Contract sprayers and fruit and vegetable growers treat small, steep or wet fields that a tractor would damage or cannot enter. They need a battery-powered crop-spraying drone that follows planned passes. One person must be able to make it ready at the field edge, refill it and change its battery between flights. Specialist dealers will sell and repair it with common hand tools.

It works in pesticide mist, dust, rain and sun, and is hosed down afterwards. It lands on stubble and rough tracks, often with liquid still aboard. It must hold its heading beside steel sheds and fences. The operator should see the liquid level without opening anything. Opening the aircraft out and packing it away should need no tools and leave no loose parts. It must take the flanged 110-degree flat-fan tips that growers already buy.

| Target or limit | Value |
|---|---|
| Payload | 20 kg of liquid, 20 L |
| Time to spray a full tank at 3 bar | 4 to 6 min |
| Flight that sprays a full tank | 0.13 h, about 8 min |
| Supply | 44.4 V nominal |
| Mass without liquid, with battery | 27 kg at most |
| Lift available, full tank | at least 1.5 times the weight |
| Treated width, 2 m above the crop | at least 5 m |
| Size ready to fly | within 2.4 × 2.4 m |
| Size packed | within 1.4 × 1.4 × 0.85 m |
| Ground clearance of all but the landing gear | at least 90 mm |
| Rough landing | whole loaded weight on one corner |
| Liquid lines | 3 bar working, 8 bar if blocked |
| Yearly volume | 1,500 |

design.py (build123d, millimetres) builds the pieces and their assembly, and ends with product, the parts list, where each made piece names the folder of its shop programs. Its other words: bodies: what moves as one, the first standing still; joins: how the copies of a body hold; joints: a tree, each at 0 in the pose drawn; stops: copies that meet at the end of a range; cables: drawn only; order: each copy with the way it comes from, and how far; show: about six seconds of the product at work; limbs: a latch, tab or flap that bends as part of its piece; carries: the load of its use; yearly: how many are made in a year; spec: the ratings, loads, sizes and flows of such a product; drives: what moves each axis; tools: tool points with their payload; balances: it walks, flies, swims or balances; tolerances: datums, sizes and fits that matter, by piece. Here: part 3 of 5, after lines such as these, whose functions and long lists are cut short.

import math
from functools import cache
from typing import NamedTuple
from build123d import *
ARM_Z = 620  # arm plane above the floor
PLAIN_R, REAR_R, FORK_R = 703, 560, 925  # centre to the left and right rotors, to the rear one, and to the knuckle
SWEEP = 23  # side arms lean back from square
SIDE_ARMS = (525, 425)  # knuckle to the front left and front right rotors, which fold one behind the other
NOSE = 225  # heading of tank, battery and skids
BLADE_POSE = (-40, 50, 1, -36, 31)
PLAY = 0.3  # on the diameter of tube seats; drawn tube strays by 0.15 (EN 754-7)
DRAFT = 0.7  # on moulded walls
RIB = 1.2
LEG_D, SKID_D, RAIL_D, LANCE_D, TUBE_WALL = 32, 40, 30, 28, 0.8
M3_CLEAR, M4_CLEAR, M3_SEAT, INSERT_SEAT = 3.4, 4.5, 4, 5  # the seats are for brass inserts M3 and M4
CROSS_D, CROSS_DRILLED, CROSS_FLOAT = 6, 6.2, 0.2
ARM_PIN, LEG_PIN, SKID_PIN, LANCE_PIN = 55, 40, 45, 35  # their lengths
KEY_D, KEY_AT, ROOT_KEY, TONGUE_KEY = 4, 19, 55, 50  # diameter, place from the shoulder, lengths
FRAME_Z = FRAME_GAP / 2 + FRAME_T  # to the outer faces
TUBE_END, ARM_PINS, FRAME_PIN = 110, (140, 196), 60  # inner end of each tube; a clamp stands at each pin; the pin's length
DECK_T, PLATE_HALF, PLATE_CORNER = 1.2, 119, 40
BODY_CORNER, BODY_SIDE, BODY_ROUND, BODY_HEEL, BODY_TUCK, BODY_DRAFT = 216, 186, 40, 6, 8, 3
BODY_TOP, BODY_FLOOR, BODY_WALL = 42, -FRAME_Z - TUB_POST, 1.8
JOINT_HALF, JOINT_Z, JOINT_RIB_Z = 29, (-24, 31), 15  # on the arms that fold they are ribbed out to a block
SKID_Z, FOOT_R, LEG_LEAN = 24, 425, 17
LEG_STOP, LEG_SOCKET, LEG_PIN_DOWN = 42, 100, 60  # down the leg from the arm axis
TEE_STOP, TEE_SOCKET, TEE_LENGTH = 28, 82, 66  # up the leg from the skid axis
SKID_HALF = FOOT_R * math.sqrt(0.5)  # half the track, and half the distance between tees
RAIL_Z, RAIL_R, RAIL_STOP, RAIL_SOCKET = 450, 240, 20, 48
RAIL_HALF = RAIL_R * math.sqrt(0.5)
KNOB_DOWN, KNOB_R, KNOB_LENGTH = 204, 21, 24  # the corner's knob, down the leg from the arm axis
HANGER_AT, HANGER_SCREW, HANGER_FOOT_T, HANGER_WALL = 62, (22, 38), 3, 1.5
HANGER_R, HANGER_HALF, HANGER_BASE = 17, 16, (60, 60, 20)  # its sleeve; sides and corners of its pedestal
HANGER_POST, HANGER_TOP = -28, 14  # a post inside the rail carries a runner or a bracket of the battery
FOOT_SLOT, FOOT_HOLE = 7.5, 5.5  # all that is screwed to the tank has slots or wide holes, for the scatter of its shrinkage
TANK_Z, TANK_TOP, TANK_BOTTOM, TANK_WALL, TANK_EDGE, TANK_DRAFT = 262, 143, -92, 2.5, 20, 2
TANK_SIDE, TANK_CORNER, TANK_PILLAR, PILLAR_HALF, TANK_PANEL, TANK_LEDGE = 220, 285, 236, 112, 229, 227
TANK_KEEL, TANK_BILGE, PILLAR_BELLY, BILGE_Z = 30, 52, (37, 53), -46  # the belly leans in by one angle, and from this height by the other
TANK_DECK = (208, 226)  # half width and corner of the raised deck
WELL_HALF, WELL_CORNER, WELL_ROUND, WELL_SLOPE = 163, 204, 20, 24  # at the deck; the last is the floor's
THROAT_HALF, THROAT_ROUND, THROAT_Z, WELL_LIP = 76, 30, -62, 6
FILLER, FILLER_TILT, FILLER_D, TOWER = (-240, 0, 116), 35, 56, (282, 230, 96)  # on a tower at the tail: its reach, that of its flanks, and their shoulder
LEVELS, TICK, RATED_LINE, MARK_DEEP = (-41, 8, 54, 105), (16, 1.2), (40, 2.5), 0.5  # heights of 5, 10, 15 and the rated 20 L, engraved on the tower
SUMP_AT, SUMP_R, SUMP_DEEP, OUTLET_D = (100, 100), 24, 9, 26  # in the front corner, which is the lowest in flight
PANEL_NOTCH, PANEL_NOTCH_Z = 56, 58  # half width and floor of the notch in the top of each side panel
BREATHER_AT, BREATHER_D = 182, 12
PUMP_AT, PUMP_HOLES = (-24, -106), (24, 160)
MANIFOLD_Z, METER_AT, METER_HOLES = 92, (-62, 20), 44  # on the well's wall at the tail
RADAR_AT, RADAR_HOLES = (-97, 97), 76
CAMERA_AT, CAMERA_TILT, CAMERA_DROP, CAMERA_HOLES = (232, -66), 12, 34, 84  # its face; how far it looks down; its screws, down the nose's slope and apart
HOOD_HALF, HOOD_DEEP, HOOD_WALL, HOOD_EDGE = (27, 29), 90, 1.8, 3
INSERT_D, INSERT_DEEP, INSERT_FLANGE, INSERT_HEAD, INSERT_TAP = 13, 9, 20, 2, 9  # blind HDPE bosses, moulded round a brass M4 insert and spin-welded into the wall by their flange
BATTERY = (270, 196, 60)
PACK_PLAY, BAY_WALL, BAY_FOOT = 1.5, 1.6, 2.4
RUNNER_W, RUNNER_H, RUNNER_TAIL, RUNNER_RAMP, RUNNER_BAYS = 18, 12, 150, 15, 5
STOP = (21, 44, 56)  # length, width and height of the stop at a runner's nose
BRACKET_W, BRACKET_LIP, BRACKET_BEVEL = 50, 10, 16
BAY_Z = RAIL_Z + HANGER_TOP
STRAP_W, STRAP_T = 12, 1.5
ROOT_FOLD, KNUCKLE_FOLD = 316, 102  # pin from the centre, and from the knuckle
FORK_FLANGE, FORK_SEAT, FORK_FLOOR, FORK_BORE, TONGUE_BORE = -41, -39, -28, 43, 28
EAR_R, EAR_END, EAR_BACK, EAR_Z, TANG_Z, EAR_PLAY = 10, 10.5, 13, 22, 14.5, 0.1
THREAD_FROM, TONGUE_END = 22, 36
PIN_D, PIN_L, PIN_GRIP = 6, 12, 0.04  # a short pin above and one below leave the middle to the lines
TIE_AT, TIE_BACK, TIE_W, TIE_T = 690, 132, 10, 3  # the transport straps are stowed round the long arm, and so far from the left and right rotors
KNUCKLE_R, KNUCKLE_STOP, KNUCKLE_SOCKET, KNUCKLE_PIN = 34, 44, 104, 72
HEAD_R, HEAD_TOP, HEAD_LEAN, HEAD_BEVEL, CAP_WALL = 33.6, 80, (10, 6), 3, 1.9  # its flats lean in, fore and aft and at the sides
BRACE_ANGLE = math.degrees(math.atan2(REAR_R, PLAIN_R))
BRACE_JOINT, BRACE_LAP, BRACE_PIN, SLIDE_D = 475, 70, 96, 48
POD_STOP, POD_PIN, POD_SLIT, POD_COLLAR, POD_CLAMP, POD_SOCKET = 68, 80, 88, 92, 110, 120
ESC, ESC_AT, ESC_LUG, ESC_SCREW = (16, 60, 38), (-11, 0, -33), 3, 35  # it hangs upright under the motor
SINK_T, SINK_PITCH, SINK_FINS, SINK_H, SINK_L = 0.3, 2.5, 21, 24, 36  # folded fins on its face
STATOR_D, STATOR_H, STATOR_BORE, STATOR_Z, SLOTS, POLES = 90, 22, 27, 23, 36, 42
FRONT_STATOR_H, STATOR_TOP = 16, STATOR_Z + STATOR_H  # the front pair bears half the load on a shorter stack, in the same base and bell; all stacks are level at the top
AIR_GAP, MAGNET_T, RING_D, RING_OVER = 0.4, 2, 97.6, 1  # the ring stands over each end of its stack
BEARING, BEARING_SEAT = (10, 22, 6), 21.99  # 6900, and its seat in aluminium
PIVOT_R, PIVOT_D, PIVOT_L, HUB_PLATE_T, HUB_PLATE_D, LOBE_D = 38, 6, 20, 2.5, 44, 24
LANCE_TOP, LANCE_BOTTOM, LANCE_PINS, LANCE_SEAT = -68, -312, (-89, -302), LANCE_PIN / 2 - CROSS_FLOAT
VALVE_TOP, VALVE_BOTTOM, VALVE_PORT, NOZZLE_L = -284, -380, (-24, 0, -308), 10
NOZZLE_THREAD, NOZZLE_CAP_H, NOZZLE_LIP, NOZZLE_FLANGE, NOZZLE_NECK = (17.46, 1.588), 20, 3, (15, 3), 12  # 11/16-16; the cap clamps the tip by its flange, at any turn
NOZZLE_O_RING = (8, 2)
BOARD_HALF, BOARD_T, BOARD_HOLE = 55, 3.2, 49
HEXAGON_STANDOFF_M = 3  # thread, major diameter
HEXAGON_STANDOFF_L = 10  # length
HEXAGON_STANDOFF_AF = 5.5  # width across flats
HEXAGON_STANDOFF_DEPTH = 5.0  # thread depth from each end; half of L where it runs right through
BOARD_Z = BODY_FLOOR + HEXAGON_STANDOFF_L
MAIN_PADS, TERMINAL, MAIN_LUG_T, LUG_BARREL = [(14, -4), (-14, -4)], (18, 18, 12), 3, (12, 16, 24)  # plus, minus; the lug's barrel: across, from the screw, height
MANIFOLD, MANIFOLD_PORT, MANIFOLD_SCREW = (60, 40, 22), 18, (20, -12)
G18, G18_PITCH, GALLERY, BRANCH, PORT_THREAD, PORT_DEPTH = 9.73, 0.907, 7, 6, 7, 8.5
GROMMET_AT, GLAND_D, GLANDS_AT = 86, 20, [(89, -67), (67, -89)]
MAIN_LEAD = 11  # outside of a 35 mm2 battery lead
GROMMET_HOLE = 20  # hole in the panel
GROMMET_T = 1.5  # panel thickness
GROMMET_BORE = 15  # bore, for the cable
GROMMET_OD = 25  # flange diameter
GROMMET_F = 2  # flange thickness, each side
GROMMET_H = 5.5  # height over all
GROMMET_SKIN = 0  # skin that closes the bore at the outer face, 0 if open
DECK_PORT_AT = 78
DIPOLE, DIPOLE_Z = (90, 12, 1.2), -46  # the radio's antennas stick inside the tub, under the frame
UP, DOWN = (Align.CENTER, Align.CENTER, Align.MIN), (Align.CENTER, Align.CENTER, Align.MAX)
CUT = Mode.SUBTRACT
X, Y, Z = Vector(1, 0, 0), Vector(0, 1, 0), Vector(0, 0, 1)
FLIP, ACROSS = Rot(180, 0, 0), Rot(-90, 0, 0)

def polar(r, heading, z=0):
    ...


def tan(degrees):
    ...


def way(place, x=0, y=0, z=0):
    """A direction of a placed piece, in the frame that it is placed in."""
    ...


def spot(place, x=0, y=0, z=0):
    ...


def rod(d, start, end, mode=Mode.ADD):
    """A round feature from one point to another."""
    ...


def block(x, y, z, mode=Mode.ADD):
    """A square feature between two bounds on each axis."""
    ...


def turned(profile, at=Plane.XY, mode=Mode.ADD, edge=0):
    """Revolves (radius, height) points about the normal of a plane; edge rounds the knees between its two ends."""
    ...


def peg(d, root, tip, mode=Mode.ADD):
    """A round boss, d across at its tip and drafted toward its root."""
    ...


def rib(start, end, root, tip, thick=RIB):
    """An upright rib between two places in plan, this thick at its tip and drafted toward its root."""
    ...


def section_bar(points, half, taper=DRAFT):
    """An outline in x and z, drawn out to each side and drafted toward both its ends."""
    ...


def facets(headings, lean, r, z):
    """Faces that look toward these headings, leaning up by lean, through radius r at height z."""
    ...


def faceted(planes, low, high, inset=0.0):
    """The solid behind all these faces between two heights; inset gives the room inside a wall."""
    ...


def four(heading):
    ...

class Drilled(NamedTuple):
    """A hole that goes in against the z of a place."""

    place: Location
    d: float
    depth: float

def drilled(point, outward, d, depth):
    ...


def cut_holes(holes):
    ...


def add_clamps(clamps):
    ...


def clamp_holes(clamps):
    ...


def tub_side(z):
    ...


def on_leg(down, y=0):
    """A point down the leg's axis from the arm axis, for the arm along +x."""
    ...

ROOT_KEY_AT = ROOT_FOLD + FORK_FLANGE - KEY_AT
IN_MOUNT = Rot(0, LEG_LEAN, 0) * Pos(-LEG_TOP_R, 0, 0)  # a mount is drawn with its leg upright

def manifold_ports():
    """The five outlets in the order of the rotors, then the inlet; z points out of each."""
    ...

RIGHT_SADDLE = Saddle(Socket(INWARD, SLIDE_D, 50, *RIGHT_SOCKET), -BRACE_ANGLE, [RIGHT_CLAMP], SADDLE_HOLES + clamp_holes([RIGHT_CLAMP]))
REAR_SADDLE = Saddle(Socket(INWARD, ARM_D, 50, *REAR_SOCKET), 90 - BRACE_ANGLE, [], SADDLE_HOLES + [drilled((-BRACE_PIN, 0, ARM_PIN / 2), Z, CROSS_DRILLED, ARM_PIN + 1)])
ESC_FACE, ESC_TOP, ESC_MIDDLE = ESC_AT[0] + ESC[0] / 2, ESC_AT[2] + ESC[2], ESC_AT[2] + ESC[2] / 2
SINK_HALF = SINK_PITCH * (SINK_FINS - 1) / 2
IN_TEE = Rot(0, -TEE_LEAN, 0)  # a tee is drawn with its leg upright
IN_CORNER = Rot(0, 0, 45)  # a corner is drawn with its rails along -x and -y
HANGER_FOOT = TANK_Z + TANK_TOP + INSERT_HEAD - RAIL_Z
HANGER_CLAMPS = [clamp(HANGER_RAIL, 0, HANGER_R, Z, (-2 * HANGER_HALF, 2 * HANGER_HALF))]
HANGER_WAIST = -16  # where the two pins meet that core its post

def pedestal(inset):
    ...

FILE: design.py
@cache
def hanger_blank():
    (out, along), post = HANGER_SCREW, X * HANGER_POST
    with BuildPart(mode=Mode.PRIVATE) as room:
        add(pedestal(HANGER_WALL))
        block((-50, 50), (-50, 50), (-8, 10), CUT)
        rod(2 * HANGER_R, -Y * 50, Y * 50, CUT)
    with BuildPart(mode=Mode.PRIVATE) as hanger:
        with BuildSketch(Plane.XZ):
            Circle(HANGER_R)
            Polygon((HANGER_R, 0), (-HANGER_R, 0), (-HANGER_R - 0.3, -20), (HANGER_R + 0.3, -20), align=None)
        extrude(amount=HANGER_HALF + 1, both=True)
        add(faceted(facets((90, 270), DRAFT, HANGER_HALF, 0), -20, 20), mode=Mode.INTERSECT)
        add(pedestal(0))
        with BuildSketch(Plane.XY.offset(HANGER_FOOT)):
            with Locations((out - 2, 0)):
                RectangleRounded(24, 2 * along + 16, 8)
        extrude(amount=HANGER_FOOT_T, taper=3)
        add(rib((HANGER_POST, 0), (-HANGER_R + 1, 0), HANGER_FOOT, 2, 1.6))
        add_clamps(HANGER_CLAMPS)
        add(room.part, mode=CUT)
        peg(9, post + Z * HANGER_FOOT, post + Z * HANGER_TOP)
        turned([(0, HANGER_FOOT), (2.9, HANGER_FOOT), (2.15, HANGER_WAIST), (INSERT_SEAT / 2, HANGER_TOP - 7), (INSERT_SEAT / 2, HANGER_TOP), (0, HANGER_TOP)], Plane(post), CUT)
        with BuildSketch(Plane.XY.offset(HANGER_FOOT)):
            with Locations((out, along), (out, -along)):
                SlotOverall(FOOT_SLOT, M4_CLEAR)
        extrude(amount=HANGER_FOOT_T, mode=CUT)
    return hanger.part


def make_tank_hanger():
    """On a rail that runs along y; the tank hangs from its foot, and the battery's runner or bracket stands on its post. It slides until these are screwed to it, and is then clamped."""
    with BuildPart() as hanger:
        add(hanger_blank())
        rod(RAIL_D + PLAY, -Y * 40, Y * 40, CUT)
        cut_holes(clamp_holes(HANGER_CLAMPS))
    return hanger.part


# ---------------------------------------------------------------- tank


def pebble(planes, low, high, inset, edge=TANK_EDGE):
    """The solid behind these faces between two heights, with all its edges rounded; inset gives the room inside a wall."""
    with BuildPart(mode=Mode.PRIVATE) as stone:
        add(faceted(planes, low, high, edge))
        offset(amount=edge - inset)
    return stone.part


def tank_wall(headings, r, shoulder, lean=45, keel=TANK_KEEL, bilge=TANK_BILGE):
    """An upright wall from the parting, with a slope above it and two below."""
    core = r - TANK_EDGE
    faces = facets(headings, TANK_DRAFT, core, 0) + facets(headings, lean, core - shoulder * tan(TANK_DRAFT), shoulder) + facets(headings, -keel, core, 0)
    return [face.offset(TANK_EDGE) for face in faces + facets(headings, -bilge, core + BILGE_Z * tan(keel), BILGE_Z)]


def tower_form(inset):
    """The filler's tower, on the tail."""
    reach, flank, shoulder = TOWER
    return pebble(tank_wall([180], reach, 200, keel=62, bilge=70) + tank_wall((135, 225), flank, shoulder, keel=55, bilge=70) + facets([180], 90 - FILLER_TILT, -FILLER[0], FILLER[2]) + facets([0], 20, -186, FILLER[2]), -50, 200, inset, 10)


def well_form(inset):
    """The well and its throat; with an inset, what they take from the tank's room."""
    walls = facets(four(0), -TANK_DRAFT, WELL_HALF, TANK_TOP) + facets(four(45), -TANK_DRAFT, WELL_CORNER, TANK_TOP)
    with BuildPart(mode=Mode.PRIVATE) as well:
        add(pebble(walls + facets(four(0), WELL_SLOPE - 90, THROAT_HALF, THROAT_Z), THROAT_Z - 20, 2 * TANK_TOP, -inset, WELL_ROUND))
        with BuildSketch(Plane.XY.offset(TANK_BOTTOM - 10)):
            RectangleRounded(2 * (THROAT_HALF + inset), 2 * (THROAT_HALF + inset), THROAT_ROUND + inset)
        extrude(amount=THROAT_Z - TANK_BOTTOM + 30, taper=-TANK_DRAFT)
    return well.part


@cache
def tank_form(inset):
    """The tank as a solid; with an inset, the room in it."""
    with BuildPart(mode=Mode.PRIVATE) as form:
        add(pebble(tank_wall(four(0), TANK_SIDE, 90) + tank_wall(four(45), TANK_CORNER - 14, 80, 45, *PILLAR_BELLY), TANK_BOTTOM, TANK_TOP - 25, inset))
        add(pebble(facets(four(0), 6, TANK_DECK[0], TANK_TOP) + facets(four(45), 20, TANK_DECK[1], TANK_TOP), 80, TANK_TOP, inset, 6))  # raised deck for the hangers
        for h in (45, 135):  # corner pillars
            add(pebble(tank_wall((h, h + 180), TANK_CORNER, 92, 40, *PILLAR_BELLY) + tank_wall(four(0), TANK_PILLAR, 94, keel=22, bilge=42) + tank_wall((h + 90, h - 90), PILLAR_HALF, 100, keel=18, bilge=30), TANK_BOTTOM + 3, TANK_TOP - 19, inset))
        with BuildPart(mode=Mode.PRIVATE) as panels:  # raised on each side
            add(pebble(tank_wall((90, 270), TANK_PANEL, 66, 50, keel=40) + tank_wall((0, 180), 92, 74), -40, 98, inset))
            notch = pebble(facets((0, 180), -20, PANEL_NOTCH, PANEL_NOTCH_Z) + facets([270], -60, -TANK_PANEL, PANEL_NOTCH_Z) + facets([270], 0, -150, 0), 0, TANK_TOP, -inset, 6)
            add([notch, Rot(0, 0, 180) * notch], mode=CUT)
        add(panels.part)
        add(pebble(tank_wall((0, 180), TANK_LEDGE, 56, 50, keel=62, bilge=70) + tank_wall((90, 270), 150, 60), -40, 82, inset))  # ledge across nose and tail
        add(tower_form(inset))
        add(well_form(inset), mode=CUT)
        fillet(form.edges(Select.NEW), WELL_LIP - inset)
        floor = TANK_BOTTOM - SUMP_DEEP + inset
        turned([(0, floor + 32), (SUMP_R + 7 - inset, floor + 32), (SUMP_R + 12 - inset, floor + 24), (SUMP_R - 0.6 * inset, floor), (0, floor), (0, floor + 1)], Plane(SUMP_AT), edge=6 - inset)
    return form.part


def underside(x, y):
    return Pos(x, y, TANK_BOTTOM) * FLIP


def in_the_well(y, z):
    """A seat on the well's wall at the tail, with its y pointing up."""
    return Pos((TANK_TOP - z) * tan(TANK_DRAFT) - WELL_HALF, y, z) * Rot(0, 90 - TANK_DRAFT, 0) * Rot(0, 0, 90)


FILLER_SEAT = Pos(*FILLER) * Rot(0, -FILLER_TILT, 0)
NOSE_KEEL = tank_wall([0], TANK_SIDE, 0)[2]
CAMERA_SEAT = Plane(NOSE_KEEL.origin + NOSE_KEEL.z_dir.cross(-Y) * CAMERA_DROP, x_dir=NOSE_KEEL.z_dir.cross(-Y), z_dir=NOSE_KEEL.z_dir).location
CAMERA_FACE = Pos(CAMERA_AT[0], 0, CAMERA_AT[1]) * Rot(0, 90 + CAMERA_TILT, 0)  # z along the view, x downward
BREATHER_SEAT, SUMP_SEAT = Pos(BREATHER_AT, 0, TANK_TOP), underside(*SUMP_AT) * Pos(0, 0, SUMP_DEEP) * Rot(0, 0, 45)
PUMP_SEAT, RADAR_SEAT = underside(*PUMP_AT) * Rot(0, 0, -90), underside(*RADAR_AT) * Rot(0, 0, 45)  # +x of each points to the throat
METER_SEAT, MANIFOLD_SEAT = in_the_well(*METER_AT), in_the_well(0, MANIFOLD_Z)


def tank_inserts():
    """Seats of the blind inserts, z pointing out: 16 for hangers, 4 for the pump, and 2 each for flow meter, radar, camera and manifold."""
    seats = [Rot(0, 0, h) * Pos(RAIL_HALF + HANGER_SCREW[0], y + s * HANGER_SCREW[1], TANK_TOP) for h in four(0) for y in (HANGER_AT, -HANGER_AT) for s in (1, -1)]
    seats += [PUMP_SEAT * Pos(sx * PUMP_HOLES[0] / 2, sy * PUMP_HOLES[1] / 2, 0) for sx in (1, -1) for sy in (1, -1)]
    seats += [seat * Pos(0, s * apart / 2, 0) for seat, apart in ((METER_SEAT, METER_HOLES), (RADAR_SEAT, RADAR_HOLES), (CAMERA_SEAT, CAMERA_HOLES)) for s in (1, -1)]
    return seats + [MANIFOLD_SEAT * Pos(s * MANIFOLD_SCREW[0], MANIFOLD_SCREW[1], 0) for s in (1, -1)]


TANK_OPENINGS = [(FILLER_SEAT, FILLER_D), (SUMP_SEAT, OUTLET_D), (BREATHER_SEAT, BREATHER_D)] + [(seat, INSERT_D) for seat in tank_inserts()]


def level_marks():
    """What is engraved from the tower."""
    with BuildPart(mode=Mode.PRIVATE) as marks:
        for z, (length, width) in zip(LEVELS, [TICK] * (len(LEVELS) - 1) + [RATED_LINE]):
            block((-TOWER[0] - 5, -TANK_PILLAR), (-length / 2, length / 2), (z - width / 2, z + width / 2))
        add(tower_form(MARK_DEEP), mode=CUT)
    return marks.part


def make_tank():
    with BuildPart() as tank:
        add(tank_form(0))
        add(tank_form(TANK_WALL), mode=CUT)
        add(level_marks(), mode=CUT)
        add([seat * Pos(0, 0, -5) * Solid.make_cylinder(d / 2, 10) for seat, d in TANK_OPENINGS], mode=CUT)
    return tank.part


CAMERA_D, CAMERA_L, CAMERA_PROUD, CAMERA_RING = 38, 24, 4, 8
IN_HOOD = CAMERA_FACE.inverse()
HOOD_HOLES = [Drilled(IN_HOOD * CAMERA_SEAT * Pos(0, s * CAMERA_HOLES / 2, INSERT_HEAD + 3), FOOT_HOLE, 4) for s in (1, -1)]
HOOD_PORT = drilled((HOOD_HALF[0] + 2, 0, -52), X, 6, 4)  # for the camera's lead, and as a drain


def hood_seat(gap=INSERT_HEAD):
    """The tank's belly, and a gap round it, as the hood meets it."""
    return IN_HOOD * faceted(tank_wall([0], TANK_SIDE, 100)[2:], TANK_BOTTOM, 100, -gap)


def hood_form(inset):
    """The hood as a solid; with an inset, the room in it."""
    high, wide = HOOD_HALF
    flanks = facets([0], 2, high, 0) + facets([180], 12, high + 4, 0) + facets((90, 270), 3, wide, 0) + facets((45, 315), 3, high + 5, 0) + facets((125, 235), 8, high + 5, 0)
    return pebble(flanks + facets(four(0), 45, high - 2, 0), -HOOD_DEEP - 2 * inset, 0, inset, HOOD_EDGE)


def hood_blank():
    bore = (CAMERA_D + PLAY) / 2
    middle = spot(IN_HOOD * CAMERA_SEAT)
    ears = Pos(middle.X, 0, middle.Z) * faceted(facets((0, 180), 2, 11, 0) + facets((90, 270), 2, CAMERA_HOLES / 2 + 8, 0) + facets(four(45), 2, CAMERA_HOLES / 2 - 3, 0), -20, 20)
    with BuildPart(mode=Mode.PRIVATE) as hood:
        add([hood_form(0), ears & hood_seat(INSERT_HEAD + 3)])
        add([hood_form(HOOD_WALL), hood_seat()], mode=CUT)
        turned([(0, 0), (bore + 2, 0), (bore + 1.8, -CAMERA_RING), (0, -CAMERA_RING)])
        peg(CAMERA_D + 0.1, (0, 0, 0), -Z * CAMERA_RING, CUT)
    return hood.part


def make_camera_hood():
    """Lies on two inserts in the slope under the tank's nose, and is drawn with its view along z. The camera is bonded in its face."""
    with BuildPart() as hood:
        add(hood_blank())
        cut_holes(HOOD_HOLES + [HOOD_PORT])
    return hood.part


BAY_SCREW = RAIL_HALF + HANGER_POST  # from the middle of the battery


def make_battery_runner():
    """The pack slides over its sunk tail screw and up its ramp, to the stop at its nose."""
    pack, (stop_l, stop_w, stop_h), foot = BATTERY[0] / 2, STOP, -BATTERY[0] / 2 + RUNNER_RAMP
    bay = (pack - foot - 1) / RUNNER_BAYS

    def stop(inset, lean):
        walls = facets([0], lean, pack + stop_l, stop_h) + facets((90, 270), lean, stop_w / 2, stop_h) + facets((45, 315), lean, (pack + stop_l + stop_w / 2) * math.sqrt(0.5) - 6, stop_h)
        return faceted([wall.offset(-inset) for wall in walls] + facets([180], DRAFT, inset - pack, RUNNER_H), BAY_FOOT if inset else 0, stop_h + inset)

    with BuildPart() as runner:
        add(stop(0, DRAFT))
        add(stop(RIB, -DRAFT), mode=CUT)
        sides = facets((90, 270), DRAFT, RUNNER_W / 2, 0)
        ramp = facets([180], math.degrees(math.atan2(RUNNER_RAMP, RUNNER_H - BAY_FOOT)), -foot, RUNNER_H)
        add(faceted(sides + facets([180], 3, RUNNER_TAIL, 0) + facets([0], 0, foot, 0), 0, BAY_FOOT))
        add(faceted(sides + ramp + facets([0], DRAFT, pack + 1, 0), 0, RUNNER_H))
        with BuildSketch():  # cored from below
            with Locations(((pack + foot) / 2 - 1, 0)), GridLocations(bay, 1, RUNNER_BAYS, 1):
                RectangleRounded(bay - RIB, RUNNER_W - 2 * BAY_WALL, 1)
        extrude(amount=RUNNER_H - BAY_WALL, taper=DRAFT, mode=CUT)
        add(faceted(sides + ramp + facets([0], DRAFT, foot + 0.4, 0), -BAY_WALL, RUNNER_H, BAY_WALL), mode=CUT)
        with GridLocations(2 * BAY_SCREW, 1, 2, 1):
            Cylinder(M4_CLEAR / 2, BAY_FOOT + 0.1, align=UP, mode=CUT)
    return runner.part


BRACKET_FACE, BRACKET_H = BATTERY[1] / 2 + PACK_PLAY - BAY_SCREW, RUNNER_H + BATTERY[2] + PACK_PLAY + BAY_WALL
BRACKET_HOLES = [Drilled(Pos(0, 0, BAY_FOOT), M4_CLEAR, BAY_FOOT + 1)]


def bracket_blank():
    face, top, wall, back, bevel = BRACKET_FACE, BRACKET_H, BAY_WALL + 0.2, -5, BRACKET_BEVEL
    toe = -HANGER_POST - math.sqrt(HANGER_R**2 - HANGER_TOP**2) - 0.2
    outline = [(toe, 0), (toe, BAY_FOOT), (back, BAY_FOOT), (back, top - bevel), (back - bevel, top), (face - BRACKET_LIP, top), (face - BRACKET_LIP, top - BAY_WALL), (face, top - BAY_WALL), (face, 0)]
    room = [(back - wall, wall), (back - wall, top - bevel - 0.8), (back - bevel - 0.8, top - wall), (face + wall, top - wall), (face + wall, wall)]
    with BuildPart(mode=Mode.PRIVATE) as bracket:
        add(section_bar(outline[::-1], BRACKET_W / 2, 0.55))
        add(section_bar(room, BRACKET_W / 2 + 1, -0.55), mode=CUT)
    return bracket.part


def make_battery_bracket():
    """A loop on a side hanger's post, which guides the pack and holds it down by its lip; the main leads pass through it, and its toe lies against the hanger's sleeve."""
    with BuildPart() as bracket:
        add(bracket_blank())
        cut_holes(BRACKET_HOLES)
    return bracket.part


PAD_SIDE, PAD_H, PAD_ROUND = 38, 3, 4


def make_damping_pad():
    with BuildPart() as pad:
        with BuildSketch():
            RectangleRounded(PAD_SIDE, PAD_SIDE, PAD_ROUND)
        extrude(amount=PAD_H)
    return pad.part


# ---------------------------------------------------------------- bought parts


def ring(bore, outside, height):
    with BuildPart() as piece:
        Cylinder(outside / 2, height, align=UP)
        Cylinder(bore / 2, height, align=UP, mode=CUT)
    return piece.part


def screw(d, length, head):
    """A screw with this head profile above z = 0, and a hexagon socket."""
    with BuildPart() as piece:
        turned([(0, -length), (0.38 * d, -length), (d / 2, 0.12 * d - length), (d / 2, 0), *head, (0, head[-1][1])])
        with BuildSketch(Plane.XY.offset(head[-1][1])):
            RegularPolygon(0.3 * d, 6, major_radius=False)
        extrude(amount=-head[-1][1] / 2, mode=CUT)
    return piece.part


def make_cap_screw(d, length):
    r = {3: 2.75, 4: 3.5}[d]
    return screw(d, length, [(r, 0), (r, 0.9 * d), (0.9 * r, d)])


def make_button_screw(d, length):
    r = 0.95 * d if d < 8 else 0.875 * d
    return screw(d, length, [(r, 0), (r, 0.083 * d), (0.905 * r, 0.22 * d), (0.41 * r, 0.55 * d)])


def make_tapping_screw():
    with BuildPart() as piece:
        turned([(0, -9.5), (0.3, -9.5), (1.45, -7.2), (1.45, 0), (2.75, 0), (2.75, 1.4), (1.8, 2.4), (0, 2.4)])
        with Locations((0, 0, 2.4)), PolarLocations(0, 2, angular_range=180):
            Box(2.8, 0.6, 1.2, align=DOWN, mode=CUT)
    return piece.part


def make_brace_lever():
    """Its arm hangs down, clear of the brace, and can be lifted on its hub to a new place. The stud's end is spread with a punch once it is through the insert, so that it stays captive."""
    with BuildPart() as lever:
        turned([(0, -16), (1.1, -16), (1.5, -15.6), (1.5, 0), (2.8, 0), (2.8, 7), (5, 8), (5, 16), (4, 17), (0, 17)])
        rod(6, (0, 0, 12), (0, -28, 12))
    return lever.part


def make_lock_nut():
    with BuildPart() as nut:
        with BuildSketch():
            RegularPolygon(3.5, 6, major_radius=False)
        extrude(amount=3.2)
        turned([(0, 3.2), (3.3, 3.2), (2.8, 5), (0, 5)])
        Cylinder(2, 5, align=UP, mode=CUT)
    return nut.part


PIVOT_NUT_H = 6.2


def make_pivot_nut():
    """ISO 7044: steel and threaded over its whole height, with a pinched crown."""
    with BuildPart() as nut:
        with BuildSketch():
            RegularPolygon(4, 6, major_radius=False)
        extrude(amount=4.7)
        turned([(0, 0), (5.9, 0), (5.9, 1), (3.9, 1.9), (3.9, 4.7), (3.3, PIVOT_NUT_H), (0, PIVOT_NUT_H)])
        Cylinder(2.5, PIVOT_NUT_H, align=UP, mode=CUT)
    return nut.part


def make_clinch_nut(d, hole, body, height):
    with BuildPart() as nut:
        turned([(d / 2, -0.9), (hole / 2, -0.9), (hole / 2, 0), (body / 2, 0), (body / 2, height), (d / 2, height)])
    return nut.part


def make_insert(d, length):
    with BuildPart() as insert:
        turned([(d / 2, 0), (d / 2 + 0.5, 0), (d / 2 + 0.5, -length), (d / 2, -length)])
    return insert.part


def make_tank_insert():
    """Closed at its far end. Its welded flange spreads the screw's pull, so that the wall round it bears 3 MPa with 20 L."""
    r, rim = INSERT_D / 2, INSERT_FLANGE / 2
    with BuildPart() as insert:
        turned([(0, INSERT_HEAD), (rim - 0.5, INSERT_HEAD), (rim, INSERT_HEAD - 0.5), (rim, 0), (r, 0), (r, -TANK_WALL), (r - 1, -INSERT_DEEP), (0, -INSERT_DEEP)])
        rod(4, (0, 0, INSERT_HEAD), (0, 0, INSERT_HEAD - INSERT_TAP), CUT)
    return insert.part


def make_pivot_screw():
    """The shoulder ends on z = 0. It and the undercut lie inside the spacer, so that the nut stands wholly on the thread and clamps both hub plates on the bush."""
    top = PIVOT_L + 4.5
    with BuildPart() as piece:
        turned([(0, -9.5), (2, -9.5), (2.5, -9), (2.5, -2.4), (1.93, -2.4), (1.93, 0), (3, 0), (3, PIVOT_L), (5, PIVOT_L), (5, top - 0.4), (4.6, top), (0, top)])
        with BuildSketch(Plane.XY.offset(top)):
            RegularPolygon(1.5, 6, major_radius=False)
        extrude(amount=-2.4, mode=CUT)
    return piece.part


def make_spring_pin(d, length):
    """Coiled from strip, and centred on the origin."""
    r, half = d / 2, length / 2
    with BuildPart() as pin:
        turned([(0.62 * r, -half), (r - 0.3, -half), (r, 1 - half), (r, half - 1), (r - 0.3, half), (0.62 * r, half)])
    return pin.part


def make_wave_washer(bore, outside, thick, high):
    """Three waves, at their working height."""
    wave = (high - thick) / 2
    edges = [Edge.make_spline([polar(d / 2, a, wave + wave * math.cos(math.radians(3 * a))) for a in range(0, 360, 10)], periodic=True) for d in (bore, outside)]
    with BuildPart() as washer:
        extrude(Face.make_surface_from_curves(*edges), amount=thick, dir=(0, 0, 1))
    return washer.part


CROSS_TAP = 12


def make_cross_pin(length):
    with BuildPart() as pin:
        r, half = CROSS_D / 2, length / 2
        turned([(0, CROSS_TAP - half), (2, CROSS_TAP - half), (2, -half), (r - 0.3, -half), (r, 0.3 - half), (r, 0), (0, 0)])
        mirror(about=Plane.XY)
    return pin.part


def make_o_ring(bore, cord):
    with BuildPart() as o_ring:
        Torus((bore + cord) / 2, cord / 2)
    return o_ring.part


def make_standoff():
    up = (Align.CENTER, Align.CENTER, Align.MIN)
    with BuildPart() as standoff:
        Cylinder(0.59 * HEXAGON_STANDOFF_AF, HEXAGON_STANDOFF_L, align=up)
        chamfer(standoff.edges().filter_by(GeomType.CIRCLE), 0.08 * HEXAGON_STANDOFF_AF)  # turned ends, which cut the hexagon's corners
        with BuildSketch():
            RegularPolygon(HEXAGON_STANDOFF_AF / 2, 6, major_radius=False, rotation=30)
        extrude(amount=HEXAGON_STANDOFF_L, mode=Mode.INTERSECT)
        with Locations((0, 0, 0), (0, 0, HEXAGON_STANDOFF_L - HEXAGON_STANDOFF_DEPTH)):
            Cylinder(HEXAGON_STANDOFF_M / 2, HEXAGON_STANDOFF_DEPTH, align=up, mode=Mode.SUBTRACT)  # threads, at their major diameter
    return standoff.part

def make_bearing_outer():
    outside, width = BEARING[1] / 2, BEARING[2]
    with BuildPart() as outer:
        turned([(outside, 0), (outside, width), (9.2, width), (9.2, width - 0.3), (7, width - 0.3), (7, 0.3), (9.2, 0.3), (9.2, 0)])
    return outer.part


YOKE_R, TOOTH_W, COIL = (29.5, 32), 2.4, (10.5, 4.9, 2.6)  # the coil's length, width and overhang
LINK_R, LINK_Z = (27, 35), (-4, -2)  # the ring of wire that links the coils, under the stack


def make_stator_stack(height):
    """Its hub fills the whole seat, whatever the height of the stack."""
    bore, hub = STATOR_BORE / 2, STATOR_BORE / 2 + 2
    with BuildPart() as stack:
        with BuildSketch():
            Circle(STATOR_D / 2)
            Circle(STATOR_D / 2 - 1, mode=CUT)
            with PolarLocations(STATOR_D / 2, SLOTS, 180 / SLOTS):
                Rectangle(4, 1.6, mode=CUT)
            Circle(YOKE_R[1])
            with PolarLocations(YOKE_R[1] - 0.5, SLOTS):
                Rectangle(STATOR_D / 2 - YOKE_R[1], TOOTH_W, align=(Align.MIN, Align.CENTER))
            Circle(YOKE_R[0], mode=CUT)
            with PolarLocations(0, 3, angular_range=180):  # the spokes of its aluminium hub
                Rectangle(2 * YOKE_R[0] + 1, 2)
            Circle(hub)
            Circle(bore, mode=CUT)
        extrude(amount=height)
        turned([(bore, height - STATOR_H), (hub, height - STATOR_H), (hub, height), (bore, height)])
    return stack.part


def make_stator_windings(height):
    length, width, overhang = COIL
    with BuildPart() as windings:
        with Locations((0, 0, height / 2)), PolarLocations(YOKE_R[1] + 1 + length / 2, SLOTS):
            Box(length, width, height + 2 * overhang)
            Box(length, TOOTH_W, height, mode=CUT)
        turned([(LINK_R[0], LINK_Z[0]), (LINK_R[1], LINK_Z[0]), (LINK_R[1], LINK_Z[1]), (LINK_R[0], LINK_Z[1])])
    return windings.part


def make_magnet_ring(stack):
    back = STATOR_D / 2 + AIR_GAP + MAGNET_T
    with BuildPart() as magnets:
        with BuildSketch():
            Circle(RING_D / 2)
            Circle(back - MAGNET_T, mode=CUT)
            with PolarLocations(back - MAGNET_T, POLES):
                Rectangle(2 * MAGNET_T, 1.4, mode=CUT)
        extrude(amount=stack + 2 * RING_OVER)
    return magnets.part


def case(size, edge=3):
    """A closed electronics case standing on z = 0."""
    with BuildPart() as piece:
        Box(*size, align=UP)
        fillet(piece.edges().filter_by(Axis.Z), edge)
        chamfer(piece.edges().group_by(Axis.Z)[-1], edge / 3)
    return piece.part


SIGNAL_PLUG, PHASE_PLUG, PLUG_NOSE = (7, 4.5, 8), (21, 12, 13), 5  # width, height, length standing out; depth in the socket


def wall_seat(heading, reach, lane, z):
    """The seat of a plug in an upright wall, z pointing out."""
    return Rot(0, 0, heading) * Pos(reach, lane, z) * Rot(0, 90, 0) * Rot(0, 0, 90)


def plug_nose(size, grip=0):
    """The nose of a plug, or its socket; a bevelled corner keys it."""
    x, y = (size[0] - 1.5 + grip) / 2, (size[1] - 1.5 + grip) / 2
    return Solid.extrude(Face(Wire.make_polygon([(-x, -y), (x, -y), (x, y - 1), (x - 1, y), (-x, y)])), (0, 0, -PLUG_NOSE))


def make_plug(size):
    with BuildPart() as plug:
        add(case(size, 1))
        add(plug_nose(size, 0.04))
    return plug.part


def socketed_case(size, seats):
    with BuildPart() as piece:
        add(case(size))
        add([seat * plug_nose(SIGNAL_PLUG) for seat in seats], mode=CUT)
    return piece.part


ESC_SOCKET = wall_seat(180, ESC[0] / 2, 0, ESC[2] / 2)
ESC_LEADS, ESC_BOOT = [wall_seat(180, ESC[0] / 2, -y, 26) for y in (14, 20.5, -15)], 4  # plus, minus and signal are potted in


def make_speed_controller():
    with BuildPart() as controller:
        add(case(ESC, 0.6))
        add(ESC_SOCKET * plug_nose(PHASE_PLUG), mode=CUT)
        with Locations(*ESC_LEADS):
            Cone(3, 2.5, ESC_BOOT, align=UP)
        with BuildSketch(Plane.XY.offset(ESC[2])):  # two lugs
            SlotCenterToCenter(2 * ESC_SCREW, 8, rotation=90)
            with GridLocations(1, 2 * ESC_SCREW, 1, 2):
                Circle(M3_CLEAR / 2, mode=CUT)
        extrude(amount=-ESC_LUG)
    return controller.part


NOZZLE_SEAT = VALVE_BOTTOM + NOZZLE_LIP + NOZZLE_FLANGE[1]
NOZZLE_GROOVE, SPIGOT_TOP = (2.7, 1.6), VALVE_BOTTOM + NOZZLE_CAP_H + 2  # width and depth; the O-ring is squeezed by a fifth


def make_nozzle_body():
    """Anti-drip body: a socket for the lance, a push-in port for the 8 mm hose beside it, the diaphragm's cap opposite, and a threaded spigot for the tip."""
    top, seat, bottom, bore, port = VALVE_TOP, LANCE_BOTTOM, NOZZLE_SEAT, (LANCE_D + PLAY) / 2, Vector(VALVE_PORT)
    spigot, groove, (wide, deep) = NOZZLE_THREAD[0] / 2, sum(NOZZLE_O_RING) / 2, NOZZLE_GROOVE
    with BuildPart() as body:
        turned([(0, top), (17, top), (19.5, top - 3), (19.5, top - 9), (LANCE_SEAT, top - 11), (LANCE_SEAT, top - 30), (20, top - 36), (20, top - 62), (16, SPIGOT_TOP), (spigot, SPIGOT_TOP), (spigot, bottom + 0.8), (spigot - 0.8, bottom), (0, bottom)])
        rod(24, (0, 0, top - 52), (23, 0, top - 52))
        rod(14, port, port - (0, 0, 36))
        turned([(0, top), (bore + 0.5, top), (bore, top - 0.5), (bore, seat), (0, seat)], mode=CUT)
        rod(5, (0, 0, port.Z - 27), (0, 0, bottom), CUT)
        turned([(groove - wide / 2, bottom), (groove + wide / 2, bottom), (groove + wide / 2, bottom + deep), (groove - wide / 2, bottom + deep)], mode=CUT)
        turned([(0, 0), (4.1, 0), (4.1, -18), (2.5, -18), (2.5, -33), (0, -33)], Plane(port), CUT)
        rod(4.6, port - (0, 0, 30), (0, 0, port.Z - 30), CUT)
        rod(CROSS_DRILLED, (0, -30, LANCE_PINS[1]), (0, 30, LANCE_PINS[1]), CUT)
    return body.part


def make_nozzle_cap():
    with BuildPart() as cap:
        turned([(NOZZLE_NECK / 2 + 0.2, 0), (10.5, 0), (11.5, 2), (12.5, NOZZLE_CAP_H), (NOZZLE_THREAD[0] / 2, NOZZLE_CAP_H), (NOZZLE_THREAD[0] / 2, NOZZLE_LIP), (NOZZLE_NECK / 2 + 0.2, NOZZLE_LIP)])
        with PolarLocations(14.4, 12):
            Cylinder(3, NOZZLE_CAP_H, align=UP, mode=CUT)  # flutes for the fingers
    return cap.part


def make_nozzle():
    """The fan spreads along x. A key on the two flats holds it across the track while the cap is tightened."""
    flange, neck, top = NOZZLE_FLANGE[0] / 2, NOZZLE_NECK / 2, NOZZLE_LIP + NOZZLE_FLANGE[1]
    with BuildPart() as nozzle:
        turned([(2.5, top), (flange, top), (flange, NOZZLE_LIP), (neck, NOZZLE_LIP), (neck, -4), (5, -7), (4.5, -NOZZLE_L + 2), (3, -NOZZLE_L), (0.5, -NOZZLE_L), (0.5, -NOZZLE_L + 4), (2.5, -NOZZLE_L + 7)])
        block((-6, 6), (-0.5, 0.5), (-NOZZLE_L, -NOZZLE_L + 2), CUT)  # the fan's slit
        for s in (1, -1):
            block((-neck, neck), (5 * s, neck * s), (-7, -1), CUT)
    return nozzle.part


FITTING_H = 20


def make_hose_fitting():
    with BuildPart() as fitting:
        with BuildSketch():
            RegularPolygon(7, 6, major_radius=False)
        extrude(amount=8)
        turned([(0, -6), (G18 / 2, -6), (G18 / 2, 0), (6.8, 0), (6.8, FITTING_H - 3), (5, FITTING_H - 3), (5, FITTING_H - 1.5), (6, FITTING_H - 1.5), (6, FITTING_H), (0, FITTING_H)])
        turned([(0, -6), (2.8, -6), (2.8, 2), (4.1, 2), (4.1, FITTING_H), (0, FITTING_H)], mode=CUT)
    return fitting.part


def make_grommet():
    with BuildPart() as grommet:
        Cylinder(GROMMET_OD / 2, GROMMET_F, align=UP)
        fillet(grommet.edges(), 0.4 * GROMMET_F)
        with Locations((0, 0, -GROMMET_T)):
            Cone(GROMMET_HOLE / 2 - 0.5, GROMMET_OD / 2 - 0.5, GROMMET_F, align=DOWN)  # the tapered lip that is pushed through
        with Locations((0, 0, -GROMMET_T / 2)):
            Cylinder(GROMMET_HOLE / 2, GROMMET_T)  # the groove that the panel sits in
        with Locations((0, 0, GROMMET_F - GROMMET_SKIN)):
            Cylinder(GROMMET_BORE / 2, GROMMET_H - GROMMET_SKIN, align=(Align.CENTER, Align.CENTER, Align.MAX), mode=Mode.SUBTRACT)
        rims = grommet.edges().filter_by(GeomType.CIRCLE).filter_by(lambda e: abs(e.radius - GROMMET_BORE / 2) < 0.01).sort_by(Axis.Z)
        fillet(rims[:1] if GROMMET_SKIN else rims, 0.2 * GROMMET_F)
    return grommet.part


GLAND_H, GLAND_THREAD, GLAND_NUT = 27, 8, 6


def make_cable_gland():
    """Body, seal and dome nut, tightened on a battery lead."""
    with BuildPart() as gland:
        for z, height in ((0, 6.5), (7.5, 10)):
            with BuildSketch(Plane.XY.offset(z)):
                RegularPolygon(12.5, 6, major_radius=False)
            extrude(amount=height)
        turned([(0, -GLAND_THREAD), (GLAND_D / 2, -GLAND_THREAD), (GLAND_D / 2, 0), (12, 0), (12, 19), (10.8, 24), (7.7, GLAND_H), (0, GLAND_H)])
        Cylinder(MAIN_LEAD / 2 + 0.1, 3 * GLAND_H, mode=CUT)
    return gland.part


def make_gland_nut():
    with BuildPart() as nut:
        with BuildSketch():
            RegularPolygon(13, 6, major_radius=False)
            Circle(GLAND_D / 2, mode=CUT)
        extrude(amount=GLAND_NUT)
    return nut.part


def make_main_terminal():
    with BuildPart() as terminal:
        add(case(TERMINAL, 1))
        with Locations((0, 0, TERMINAL[2])):
            Cylinder(4, TERMINAL[2] - 2, align=DOWN, mode=CUT)
    return terminal.part


def make_main_lug():
    """Crimped on a battery lead, which leaves it upward."""
    across, reach, height = LUG_BARREL
    with BuildPart() as lug:
        with BuildSketch():
            SlotCenterPoint((0, -reach / 2), (0, 0), 16)
            Circle(4.2, mode=CUT)
        extrude(amount=MAIN_LUG_T)
        turned([(0, 0), (across / 2, 0), (across / 2, height), (4.3, height), (4.3, 6), (0, 6)], Plane((0, -reach, 0)))
    return lug.part


NECK_D, NECK_H = 63, 20


def make_filler_neck():
    """Spin-welded in the tank's opening, with a strainer basket."""
    r, flange_r = FILLER_D / 2, NECK_D / 2 + 3
    with BuildPart() as neck:
        turned([(r - 2.5, NECK_H), (NECK_D / 2, NECK_H), (NECK_D / 2, 4), (flange_r, 4), (flange_r, 0), (r, 0), (r, -5), (r - 7, -30), (0, -30), (0, -29), (r - 8, -29), (r - 2.5, -5)])
        with Locations((0, 0, -30)), GridLocations(9, 1, 4, 1):
            Box(5, 22, 4, mode=CUT)
    return neck.part


def make_filler_cap():
    r = NECK_D / 2 + 5
    with BuildPart() as cap:
        turned([(NECK_D / 2, 6), (r, 6), (r, NECK_H + 2), (r - 3, NECK_H + 4), (0, NECK_H + 4), (0, NECK_H), (NECK_D / 2, NECK_H)])
        with PolarLocations(r + 4, 12):
            Cylinder(6, 60, mode=CUT)
    return cap.part


def make_breather():
    """Lets air in as the tank empties; its float shuts it when liquid reaches it."""
    r = BREATHER_D / 2
    with BuildPart() as valve:
        turned([(2, -6), (r - 0.5, -6), (r, -TANK_WALL), (r, 0), (12, 0), (12, 3), (10, 4), (10, 18), (12, 19), (12, 24), (10, 26), (0, 26), (0, 16), (2, 16)])
        rod(3, (-12, 0, 13), (12, 0, 13), CUT)
    return valve.part


OUTLET_DEPTH, OUTLET_BARB, BARB, HOSE_DEPTH = 14, 40, 28, 33  # hose axis under the sump, and reach of its barb; that of the flow meter's ports; the pump's axis under the tank
SUCTION_BARB = (9, 6.5)  # outside and bore; the 12 x 8 hose is warmed and pushed on


def make_outlet_filter():
    """Ends flush with the sump's floor."""
    with BuildPart() as outlet:
        turned([(0, -TANK_WALL), (OUTLET_D / 2, -TANK_WALL), (OUTLET_D / 2, 0), (18, 0), (18, 1), (28, 2), (28, 7), (26, 8), (24, OUTLET_DEPTH + 12), (18, OUTLET_DEPTH + 19), (0, OUTLET_DEPTH + 19)])
        rod(SUCTION_BARB[0], (0, 0, OUTLET_DEPTH), (0, OUTLET_BARB, OUTLET_DEPTH))
        turned([(0, -TANK_WALL), (11.5, -TANK_WALL), (11.5, 4), (23, 4), (21, OUTLET_DEPTH + 11), (17, OUTLET_DEPTH + 16), (0, OUTLET_DEPTH + 16)], mode=CUT)
        rod(SUCTION_BARB[1], (0, 0, OUTLET_DEPTH), (0, OUTLET_BARB, OUTLET_DEPTH), CUT)
    return outlet.part


def flange(size, holes):
    """The slotted foot of a unit that lies on the tank's inserts."""
    with BuildPart(mode=Mode.PRIVATE) as foot:
        with BuildSketch(Plane.XY.offset(INSERT_HEAD)):
            RectangleRounded(*size, 6)
            with Locations(*[Pos(x, y) * Rot(0, 0, math.degrees(math.atan2(y, x))) for x, y in holes]):
                SlotOverall(FOOT_SLOT, M4_CLEAR, mode=CUT)
        extrude(amount=3)
    return foot.part


PUMP_HEAD, PUMP_BARB, PUMP_PORT = 49, 86, 36  # along its axis, the middle of its head and the end of its barb; reach of the port in its side


def make_pump():
    with BuildPart() as pump:
        add(flange((PUMP_HOLES[0] + 14, PUMP_HOLES[1] + 16), [(sx * PUMP_HOLES[0] / 2, sy * PUMP_HOLES[1] / 2) for sx in (1, -1) for sy in (1, -1)]))
        block((-16, 16), (-60, 60), (INSERT_HEAD + 3, 14))
        turned([(0, -70), (24, -70), (27, -66), (27, 12), (21, 14), (21, 30), (0, 30)], Plane((0, 0, HOSE_DEPTH), z_dir=(0, 1, 0)))
        with Locations((0, PUMP_HEAD, HOSE_DEPTH)):
            Box(50, 40, 50)
        rod(SUCTION_BARB[0], (0, PUMP_HEAD, HOSE_DEPTH), (0, PUMP_BARB, HOSE_DEPTH))
        rod(SUCTION_BARB[1], (0, PUMP_HEAD, HOSE_DEPTH), (0, PUMP_BARB, HOSE_DEPTH), CUT)
        rod(14, (0, PUMP_HEAD, HOSE_DEPTH), (PUMP_PORT, PUMP_HEAD, HOSE_DEPTH))  # push-in port for the 8 mm hose
        rod(8.2, (0, PUMP_HEAD, HOSE_DEPTH), (PUMP_PORT, PUMP_HEAD, HOSE_DEPTH), CUT)
        rod(36.6, (0, -74, HOSE_DEPTH), (0, 2, HOSE_DEPTH), CUT)
        rod(8.05, (0, 2, HOSE_DEPTH), (0, 28, HOSE_DEPTH), CUT)
    return pump.part


def make_pump_rotor():
    with BuildPart() as rotor:
        rod(36, (0, -68, HOSE_DEPTH), (0, 1.8, HOSE_DEPTH))
        rod(8, (0, 1, HOSE_DEPTH), (0, 27, HOSE_DEPTH))
    return rotor.part


METER_PORT = INSERT_HEAD + MANIFOLD[2] / 2  # as far from the wall as the manifold's inlet


def make_flow_meter():
    with BuildPart() as meter:
        add(flange((24, METER_HOLES + 14), [(0, s * METER_HOLES / 2) for s in (1, -1)]))
        turned([(0, INSERT_HEAD + 3), (16, INSERT_HEAD + 3), (16, METER_PORT + 12), (14, METER_PORT + 14), (0, METER_PORT + 14)])
        rod(14, (-BARB, 0, METER_PORT), (BARB, 0, METER_PORT))  # push-in ports for the 8 mm hose
        rod(8.2, (-BARB, 0, METER_PORT), (BARB, 0, METER_PORT), CUT)
    return meter.part


RADAR = (56, 60, 38)


def make_terrain_radar():
    with BuildPart() as radar:
        add(flange((RADAR[0], RADAR_HOLES + 14), [(0, s * RADAR_HOLES / 2) for s in (1, -1)]))
        add(Pos(0, 0, INSERT_HEAD + 3) * case(RADAR, 18))
    return radar.part


def make_camera():
    with BuildPart() as camera:
        turned([(0, 0), (CAMERA_D / 2, 0), (CAMERA_D / 2, CAMERA_L - 2), (CAMERA_D / 2 - 2, CAMERA_L), (13, CAMERA_L), (10, CAMERA_L - 5), (0, CAMERA_L - 3)])
    return camera.part


PLUG_AT, PLUG = (-112, BATTERY[1] / 2, BATTERY[2] / 2), (40, 34, 32)


def make_battery():
    with BuildPart() as battery:
        Box(*BATTERY, align=UP)
        chamfer(battery.edges().filter_by(Axis.Z), 8)
        with Locations((BATTERY[0] / 2, 0, BATTERY[2] / 2), (-BATTERY[0] / 2, 0, BATTERY[2] / 2)):
            Box(16, 90, 26, mode=CUT)  # grips
        with BuildSketch(Plane.YZ.offset(BATTERY[0] / 2)):  # a sunk panel on each side of the front one
            with Locations(*[(s * 68, BATTERY[2] / 2) for s in (1, -1)]):
                RectangleRounded(32, 44, 5)
        extrude(amount=-2, mode=CUT)
        with Locations(PLUG_AT):
            Box(28, 30, 14, mode=CUT)  # socket
    return battery.part


def make_battery_plug():
    with BuildPart() as plug:
        with Locations((0, PLUG[1] / 2, 0)):
            Box(*PLUG)
        chamfer(plug.edges().group_by(Axis.Y)[-1], 4)
        Box(28.04, 30, 14.04)  # its blades are sprung in the socket
    return plug.part


def make_strap():
    """Its ends are sewn round the inner walls of the rear brackets, and it is shut across the pack's tail."""
    post, wall, (tail, side) = BRACKET_W / 2 - HANGER_AT, BAY_SCREW + BRACKET_FACE, (-BATTERY[0] / 2, BATTERY[1] / 2)
    outer = wall + BAY_WALL + 0.2
    half = [(post, wall), (post, outer), (post - BRACKET_W, outer), (tail + 8, side), (tail, side - 8)]
    with BuildPart() as strap:
        with BuildSketch(Plane.XY.offset(RUNNER_H + BATTERY[2])):
            inside = Polygon(*half, *[(x, -y) for x, y in half[::-1]], align=None)
            offset(amount=STRAP_T)
            add(inside, mode=CUT)
            with Locations((post, 0)):
                Rectangle(10, 2 * wall, mode=CUT)
        extrude(amount=-STRAP_W)
    return strap.part


FLIGHT_CONTROLLER, POWER_MODULE, RECEIVER, BUS_HUB, GNSS, ANTENNA = (72, 48, 16), (50, 42, 14), (50, 42, 12), (44, 50, 14), (44, 50, 12), (44, 12)
ARM_PLUG, SMALL_PLUG, SENSE_PLUG, SMA_REACH = (21, 10, 30), (10.2, 5.2, 16), (7.4, 5.8, 9), 32


def make_gnss_receiver():
    with BuildPart() as receiver:
        add(case(GNSS))
        rod(8, (-SMA_REACH, 0, GNSS[2] / 2), (SMA_REACH, 0, GNSS[2] / 2))  # an SMA socket and plug for each antenna
    return receiver.part


def make_radio_receiver():
    with BuildPart() as receiver:
        add(case(RECEIVER))
        rod(8, (0, -SMA_REACH, RECEIVER[2] / 2), (0, SMA_REACH, RECEIVER[2] / 2))  # an SMA socket and plug for each antenna
    return receiver.part


def make_antenna():
    with BuildPart() as antenna:
        turned([(0, 0), (ANTENNA[0] / 2, 0), (ANTENNA[0] / 2, ANTENNA[1] - 1), (ANTENNA[0] / 2 - 1, ANTENNA[1]), (0, ANTENNA[1])])
    return antenna.part


# ---------------------------------------------------------------- places


def one(name, k=0):
    return f"{name}-{k + 1}"


def lot(name, k=0, each=1):
    """The k-th lot of so many copies."""
    return [one(name, k * each + j) for j in range(each)]


def lifted(places, z):
    return [place * Pos(0, 0, z) for place in places]


def under(places, z):
    """The seats of nuts, z below each place and facing the other way."""
    return [place * Pos(0, 0, -z) * FLIP for place in places]


def pin_ends(length, places):
    return [place * turn * Pos(0, 0, length / 2) for place in places for turn in (Pos(), FLIP)]


CENTRE, HULL = Pos(0, 0, ARM_Z), Rot(0, 0, NOSE)
QUARTERS = [CENTRE * Rot(0, 0, h) for h in four(0)]  # right, rear, left, front
ROTORS = RIGHT, LEFT, REAR, FRONT_LEFT, FRONT_RIGHT = range(5)
FRONT, PAIR = REAR, (FRONT_LEFT, FRONT_RIGHT)  # the rear arm is fixed; among the folds, that of the front arm takes its number
HAND = (1, 1, -1, -1, -1)  # 1 turns anticlockwise seen from above
STACK_Z = [STATOR_TOP - (FRONT_STATOR_H if i in PAIR else STATOR_H) for i in ROTORS]  # the underside of each motor's stack
QUARTER_OF, FOLD_QUARTERS = (0, 2, 1, 3, 3), (0, 2, 3)  # each rotor's root; the roots that fold
SWING = (-1, -1, -1, -1, 1)  # the roots fold clockwise, and the side arms back against the long one
KNUCKLE = QUARTERS[3] * Pos(FORK_R, 0, 0)
FOLDS = [QUARTERS[q] * Pos(ROOT_FOLD, 0, 0) for q in FOLD_QUARTERS] + [KNUCKLE * Rot(0, 0, SWING[i] * (90 + SWEEP)) * Pos(KNUCKLE_FOLD, 0, 0) for i in PAIR]
HINGES = [fold if s > 0 else fold * FLIP for fold, s in zip(FOLDS, SWING)]
TONGUE_ENDS = [fold * Pos(TONGUE_END, 0, 0) for fold in FOLDS]
PODS = [QUARTERS[q] * Pos(r, 0, 0) for q, r in zip(QUARTER_OF, (PLAIN_R, PLAIN_R, REAR_R))] + [FOLDS[i] * Pos(r - KNUCKLE_FOLD, 0, 0) for i, r in zip(PAIR, SIDE_ARMS)]
PROPS = [Pos(pod.position) * Rot(0, 0, a) for pod, a in zip(PODS, BLADE_POSE)]
STACKS, RINGS = ([place * Pos(0, 0, z - below) for place, z in zip(places, STACK_Z)] for places, below in ((PODS, 0), (PROPS, RING_OVER)))
PIVOTS = [prop * Rot(0, 0, a) * Pos(PIVOT_R, 0, 0) for prop in PROPS for a in (0, 180)]
MOUNTS, LATCHES = [q * IN_MOUNT.inverse() for q in QUARTERS], [fold * Pos(-ROOT_FOLD, 0, JOINT_Z[1]) for fold in FOLDS]
ALONG_BRACE = Pos(PODS[REAR].position) * Rot(0, 0, -BRACE_ANGLE)
SADDLES, COLLAR = [PODS[i] * Rot(0, 0, saddle.turn) for i, saddle in ((RIGHT, RIGHT_SADDLE), (REAR, REAR_SADDLE))], ALONG_BRACE * Pos(BRACE_JOINT, 0, 0)
LEGS = [q * Pos(on_leg(0)) * Rot(0, 90 - LEG_LEAN, 0) for q in QUARTERS]  # +x runs down the leg
FEET = [polar(FOOT_R, h, SKID_Z) for h in four(0)]
SKID_ENDS = [HULL * Pos(0, s * SKID_HALF, SKID_Z) * Rot(0, 0, a) * Pos(SKID_HALF + TEE_LENGTH / 2, 0, 0) * Rot(0, 90, 0) for s in (1, -1) for a in (0, 180)]
CORNERS = [Rot(0, 0, h) * Pos(RAIL_R, 0, RAIL_Z) * IN_CORNER.inverse() for h in four(0)]
RAILS = [HULL * Rot(0, 0, h) * Pos(RAIL_HALF, 0, RAIL_Z) for h in four(0)]
HANGERS = [rail * Pos(0, y, 0) for rail in RAILS for y in (HANGER_AT, -HANGER_AT)]
BAY_SEATS = [hanger * Pos(HANGER_POST, 0, HANGER_TOP) for hanger in HANGERS]
TUB, TANK, BAY = CENTRE * HULL, HULL * Pos(0, 0, TANK_Z), HULL * Pos(0, 0, BAY_Z)
PACK = BAY * Pos(0, 0, RUNNER_H)
FLOOR, BOARD, DECK = (CENTRE * Pos(0, 0, z) for z in (BODY_FLOOR, BOARD_Z, FRAME_Z))
PUMP, OUTLET, METER, HOOD = (TANK * seat for seat in (PUMP_SEAT, SUMP_SEAT, METER_SEAT, CAMERA_FACE))
CAMERA, MANIFOLD_AT = HOOD * Pos(0, 0, CAMERA_PROUD - CAMERA_L), TANK * MANIFOLD_SEAT * Pos(0, 0, INSERT_HEAD)
PORTS = [MANIFOLD_AT * port for port in manifold_ports()]
PADS = [DECK * Pos(0, 0, DECK_T) * p for p in (HULL, Pos(84, 0), Pos(-84, 0), Pos(0, 84), Pos(0, -84))]
AVIONICS = lifted(PADS, PAD_H)
LANE_SIDE = (1, 1, 1, -1, 1)  # the side of the pins in its root tube on which each rotor's lines run
SIGNAL_WAYS = [(90 * q + 45 * s, -4 * s) for q, s in zip(QUARTER_OF, LANE_SIDE)] + [(315, 26), (135, 26), (135, -26), (315, -26)]  # heading and lane of the flight controller's sockets: five rotors, then the four units round it
CONTROLLER_SOCKETS = [wall_seat(h - NOSE, FLIGHT_CONTROLLER[(h - NOSE) // 90 % 2] / 2, lane, 10) for h, lane in SIGNAL_WAYS]
HUB_SOCKETS = [wall_seat(180, BUS_HUB[0] / 2, 13.5 - 9 * k, 7) for k in range(4)]
DECK_PLUGS = [AVIONICS[0] * seat for seat in CONTROLLER_SOCKETS] + [AVIONICS[3] * seat for seat in HUB_SOCKETS]
CONTROLLERS = [pod * Pos(*ESC_AT) for pod in PODS]
SINKS = [pod * Plane((ESC_FACE, -SINK_HALF, ESC_MIDDLE - SINK_L / 2), x_dir=Y, z_dir=X).location for pod in PODS]
NOZZLES = [Pos(pod.position) * HULL * Pos(0, 0, VALVE_BOTTOM) * Rot(0, 0, 90) for pod in PODS]  # every fan lies across the track
ANTENNAS = [KNUCKLE * Pos(0, 0, HEAD_TOP - CAP_WALL - ANTENNA[1]), AVIONICS[4] * Pos(0, 0, GNSS[2])]
DIPOLE_HEADINGS = (135, 225)
DIPOLES = [CENTRE * Rot(0, 0, h) * Pos(tub_side(DIPOLE_Z) - BODY_WALL, 0, DIPOLE_Z) * Rot(0, BODY_TUCK - 90, 0) * Rot(0, 0, 90) for h in DIPOLE_HEADINGS]


def foot_place(k):
    """Its +x runs along the skid toward the middle, and its z rises in the plane of skid and leg."""
    along = way(HULL, 1) * -math.copysign(1, FEET[k].dot(way(HULL, 1)))
    up = way(LEGS[k], -1)
    return Plane(FEET[k], x_dir=along, z_dir=(up - along * up.dot(along)).normalized()).location


def on_board(x, y, turn):
    return BOARD * Pos(x, y, BOARD_T) * Rot(0, 0, turn)


TEES = [foot_place(k) * IN_TEE.inverse() for k in range(4)]
TEES_OF = [[k for k in range(4) if FEET[k].dot(way(HULL, 0, side)) > 0] for side in (1, -1)]  # on each skid
ARM_PIN_AT = [pod * Pos(-POD_PIN, 0, 0) for pod in PODS] + [KNUCKLE * Pos(-KNUCKLE_PIN, 0, 0), ALONG_BRACE * Pos(BRACE_PIN, 0, 0)]
KNUCKLE_CROSS, BRACE_CROSS = len(PODS), len(PODS) + 1  # among the arm pins
LEG_PIN_AT = [leg * Pos(down, 0, 0) * ACROSS for leg in LEGS for down in (LEG_PIN_DOWN, KNOB_DOWN)]
SKID_PIN_AT = [tee * ACROSS for tee in TEES]
LANCE_PIN_AT = [pod * Pos(0, 0, z) * ACROSS for pod in PODS for z in LANCE_PINS]
CROSS_PINS = {"Arm": (ARM_PIN, ARM_PIN_AT), "Leg": (LEG_PIN, LEG_PIN_AT), "Skid": (SKID_PIN, SKID_PIN_AT), "Lance": (LANCE_PIN, LANCE_PIN_AT)}

ROOT_KEYS = [q * Pos(ROOT_KEY_AT, 0, 0) for q in QUARTERS] + [FOLDS[i] * Pos(FORK_FLANGE - KEY_AT, 0, 0) for i in PAIR]
TONGUE_KEYS = [end * Pos(KEY_AT, 0, 0) * ACROSS for end in TONGUE_ENDS]
FOLD_PINS = [fold * Pos(0, 0, s * (TANG_Z + PIN_L / 2)) for fold in FOLDS for s in (1, -1)]
TIES = [p * Rot(0, 90, 0) for p in [PODS[i] * Pos(-TIE_BACK, 0, 0) for i in (RIGHT, LEFT)] + [QUARTERS[3] * Pos(TIE_AT, 0, 0)]]
TERMINALS = [on_board(x, y, 0) for x, y in MAIN_PADS]
GLANDS = [FLOOR * Pos(x, y, 0) * Rot(0, 0, 15) for x, y in GLANDS_AT]
GROMMETS = [FLOOR * Pos(-GROMMET_AT, GROMMET_AT, 0)] + [DECK * Rot(0, 0, h) * Pos(DECK_PORT_AT, DECK_PORT_AT, DECK_T) for h in four(0)]
TANK_INSERTS = [TANK * seat for seat in tank_inserts()]
TUBE_CLAMPS = [q * Pos(x, 0, 0) * turn for turn in (FLIP, Pos()) for q in QUARTERS for x in ARM_PINS]  # the lower halves, then the upper
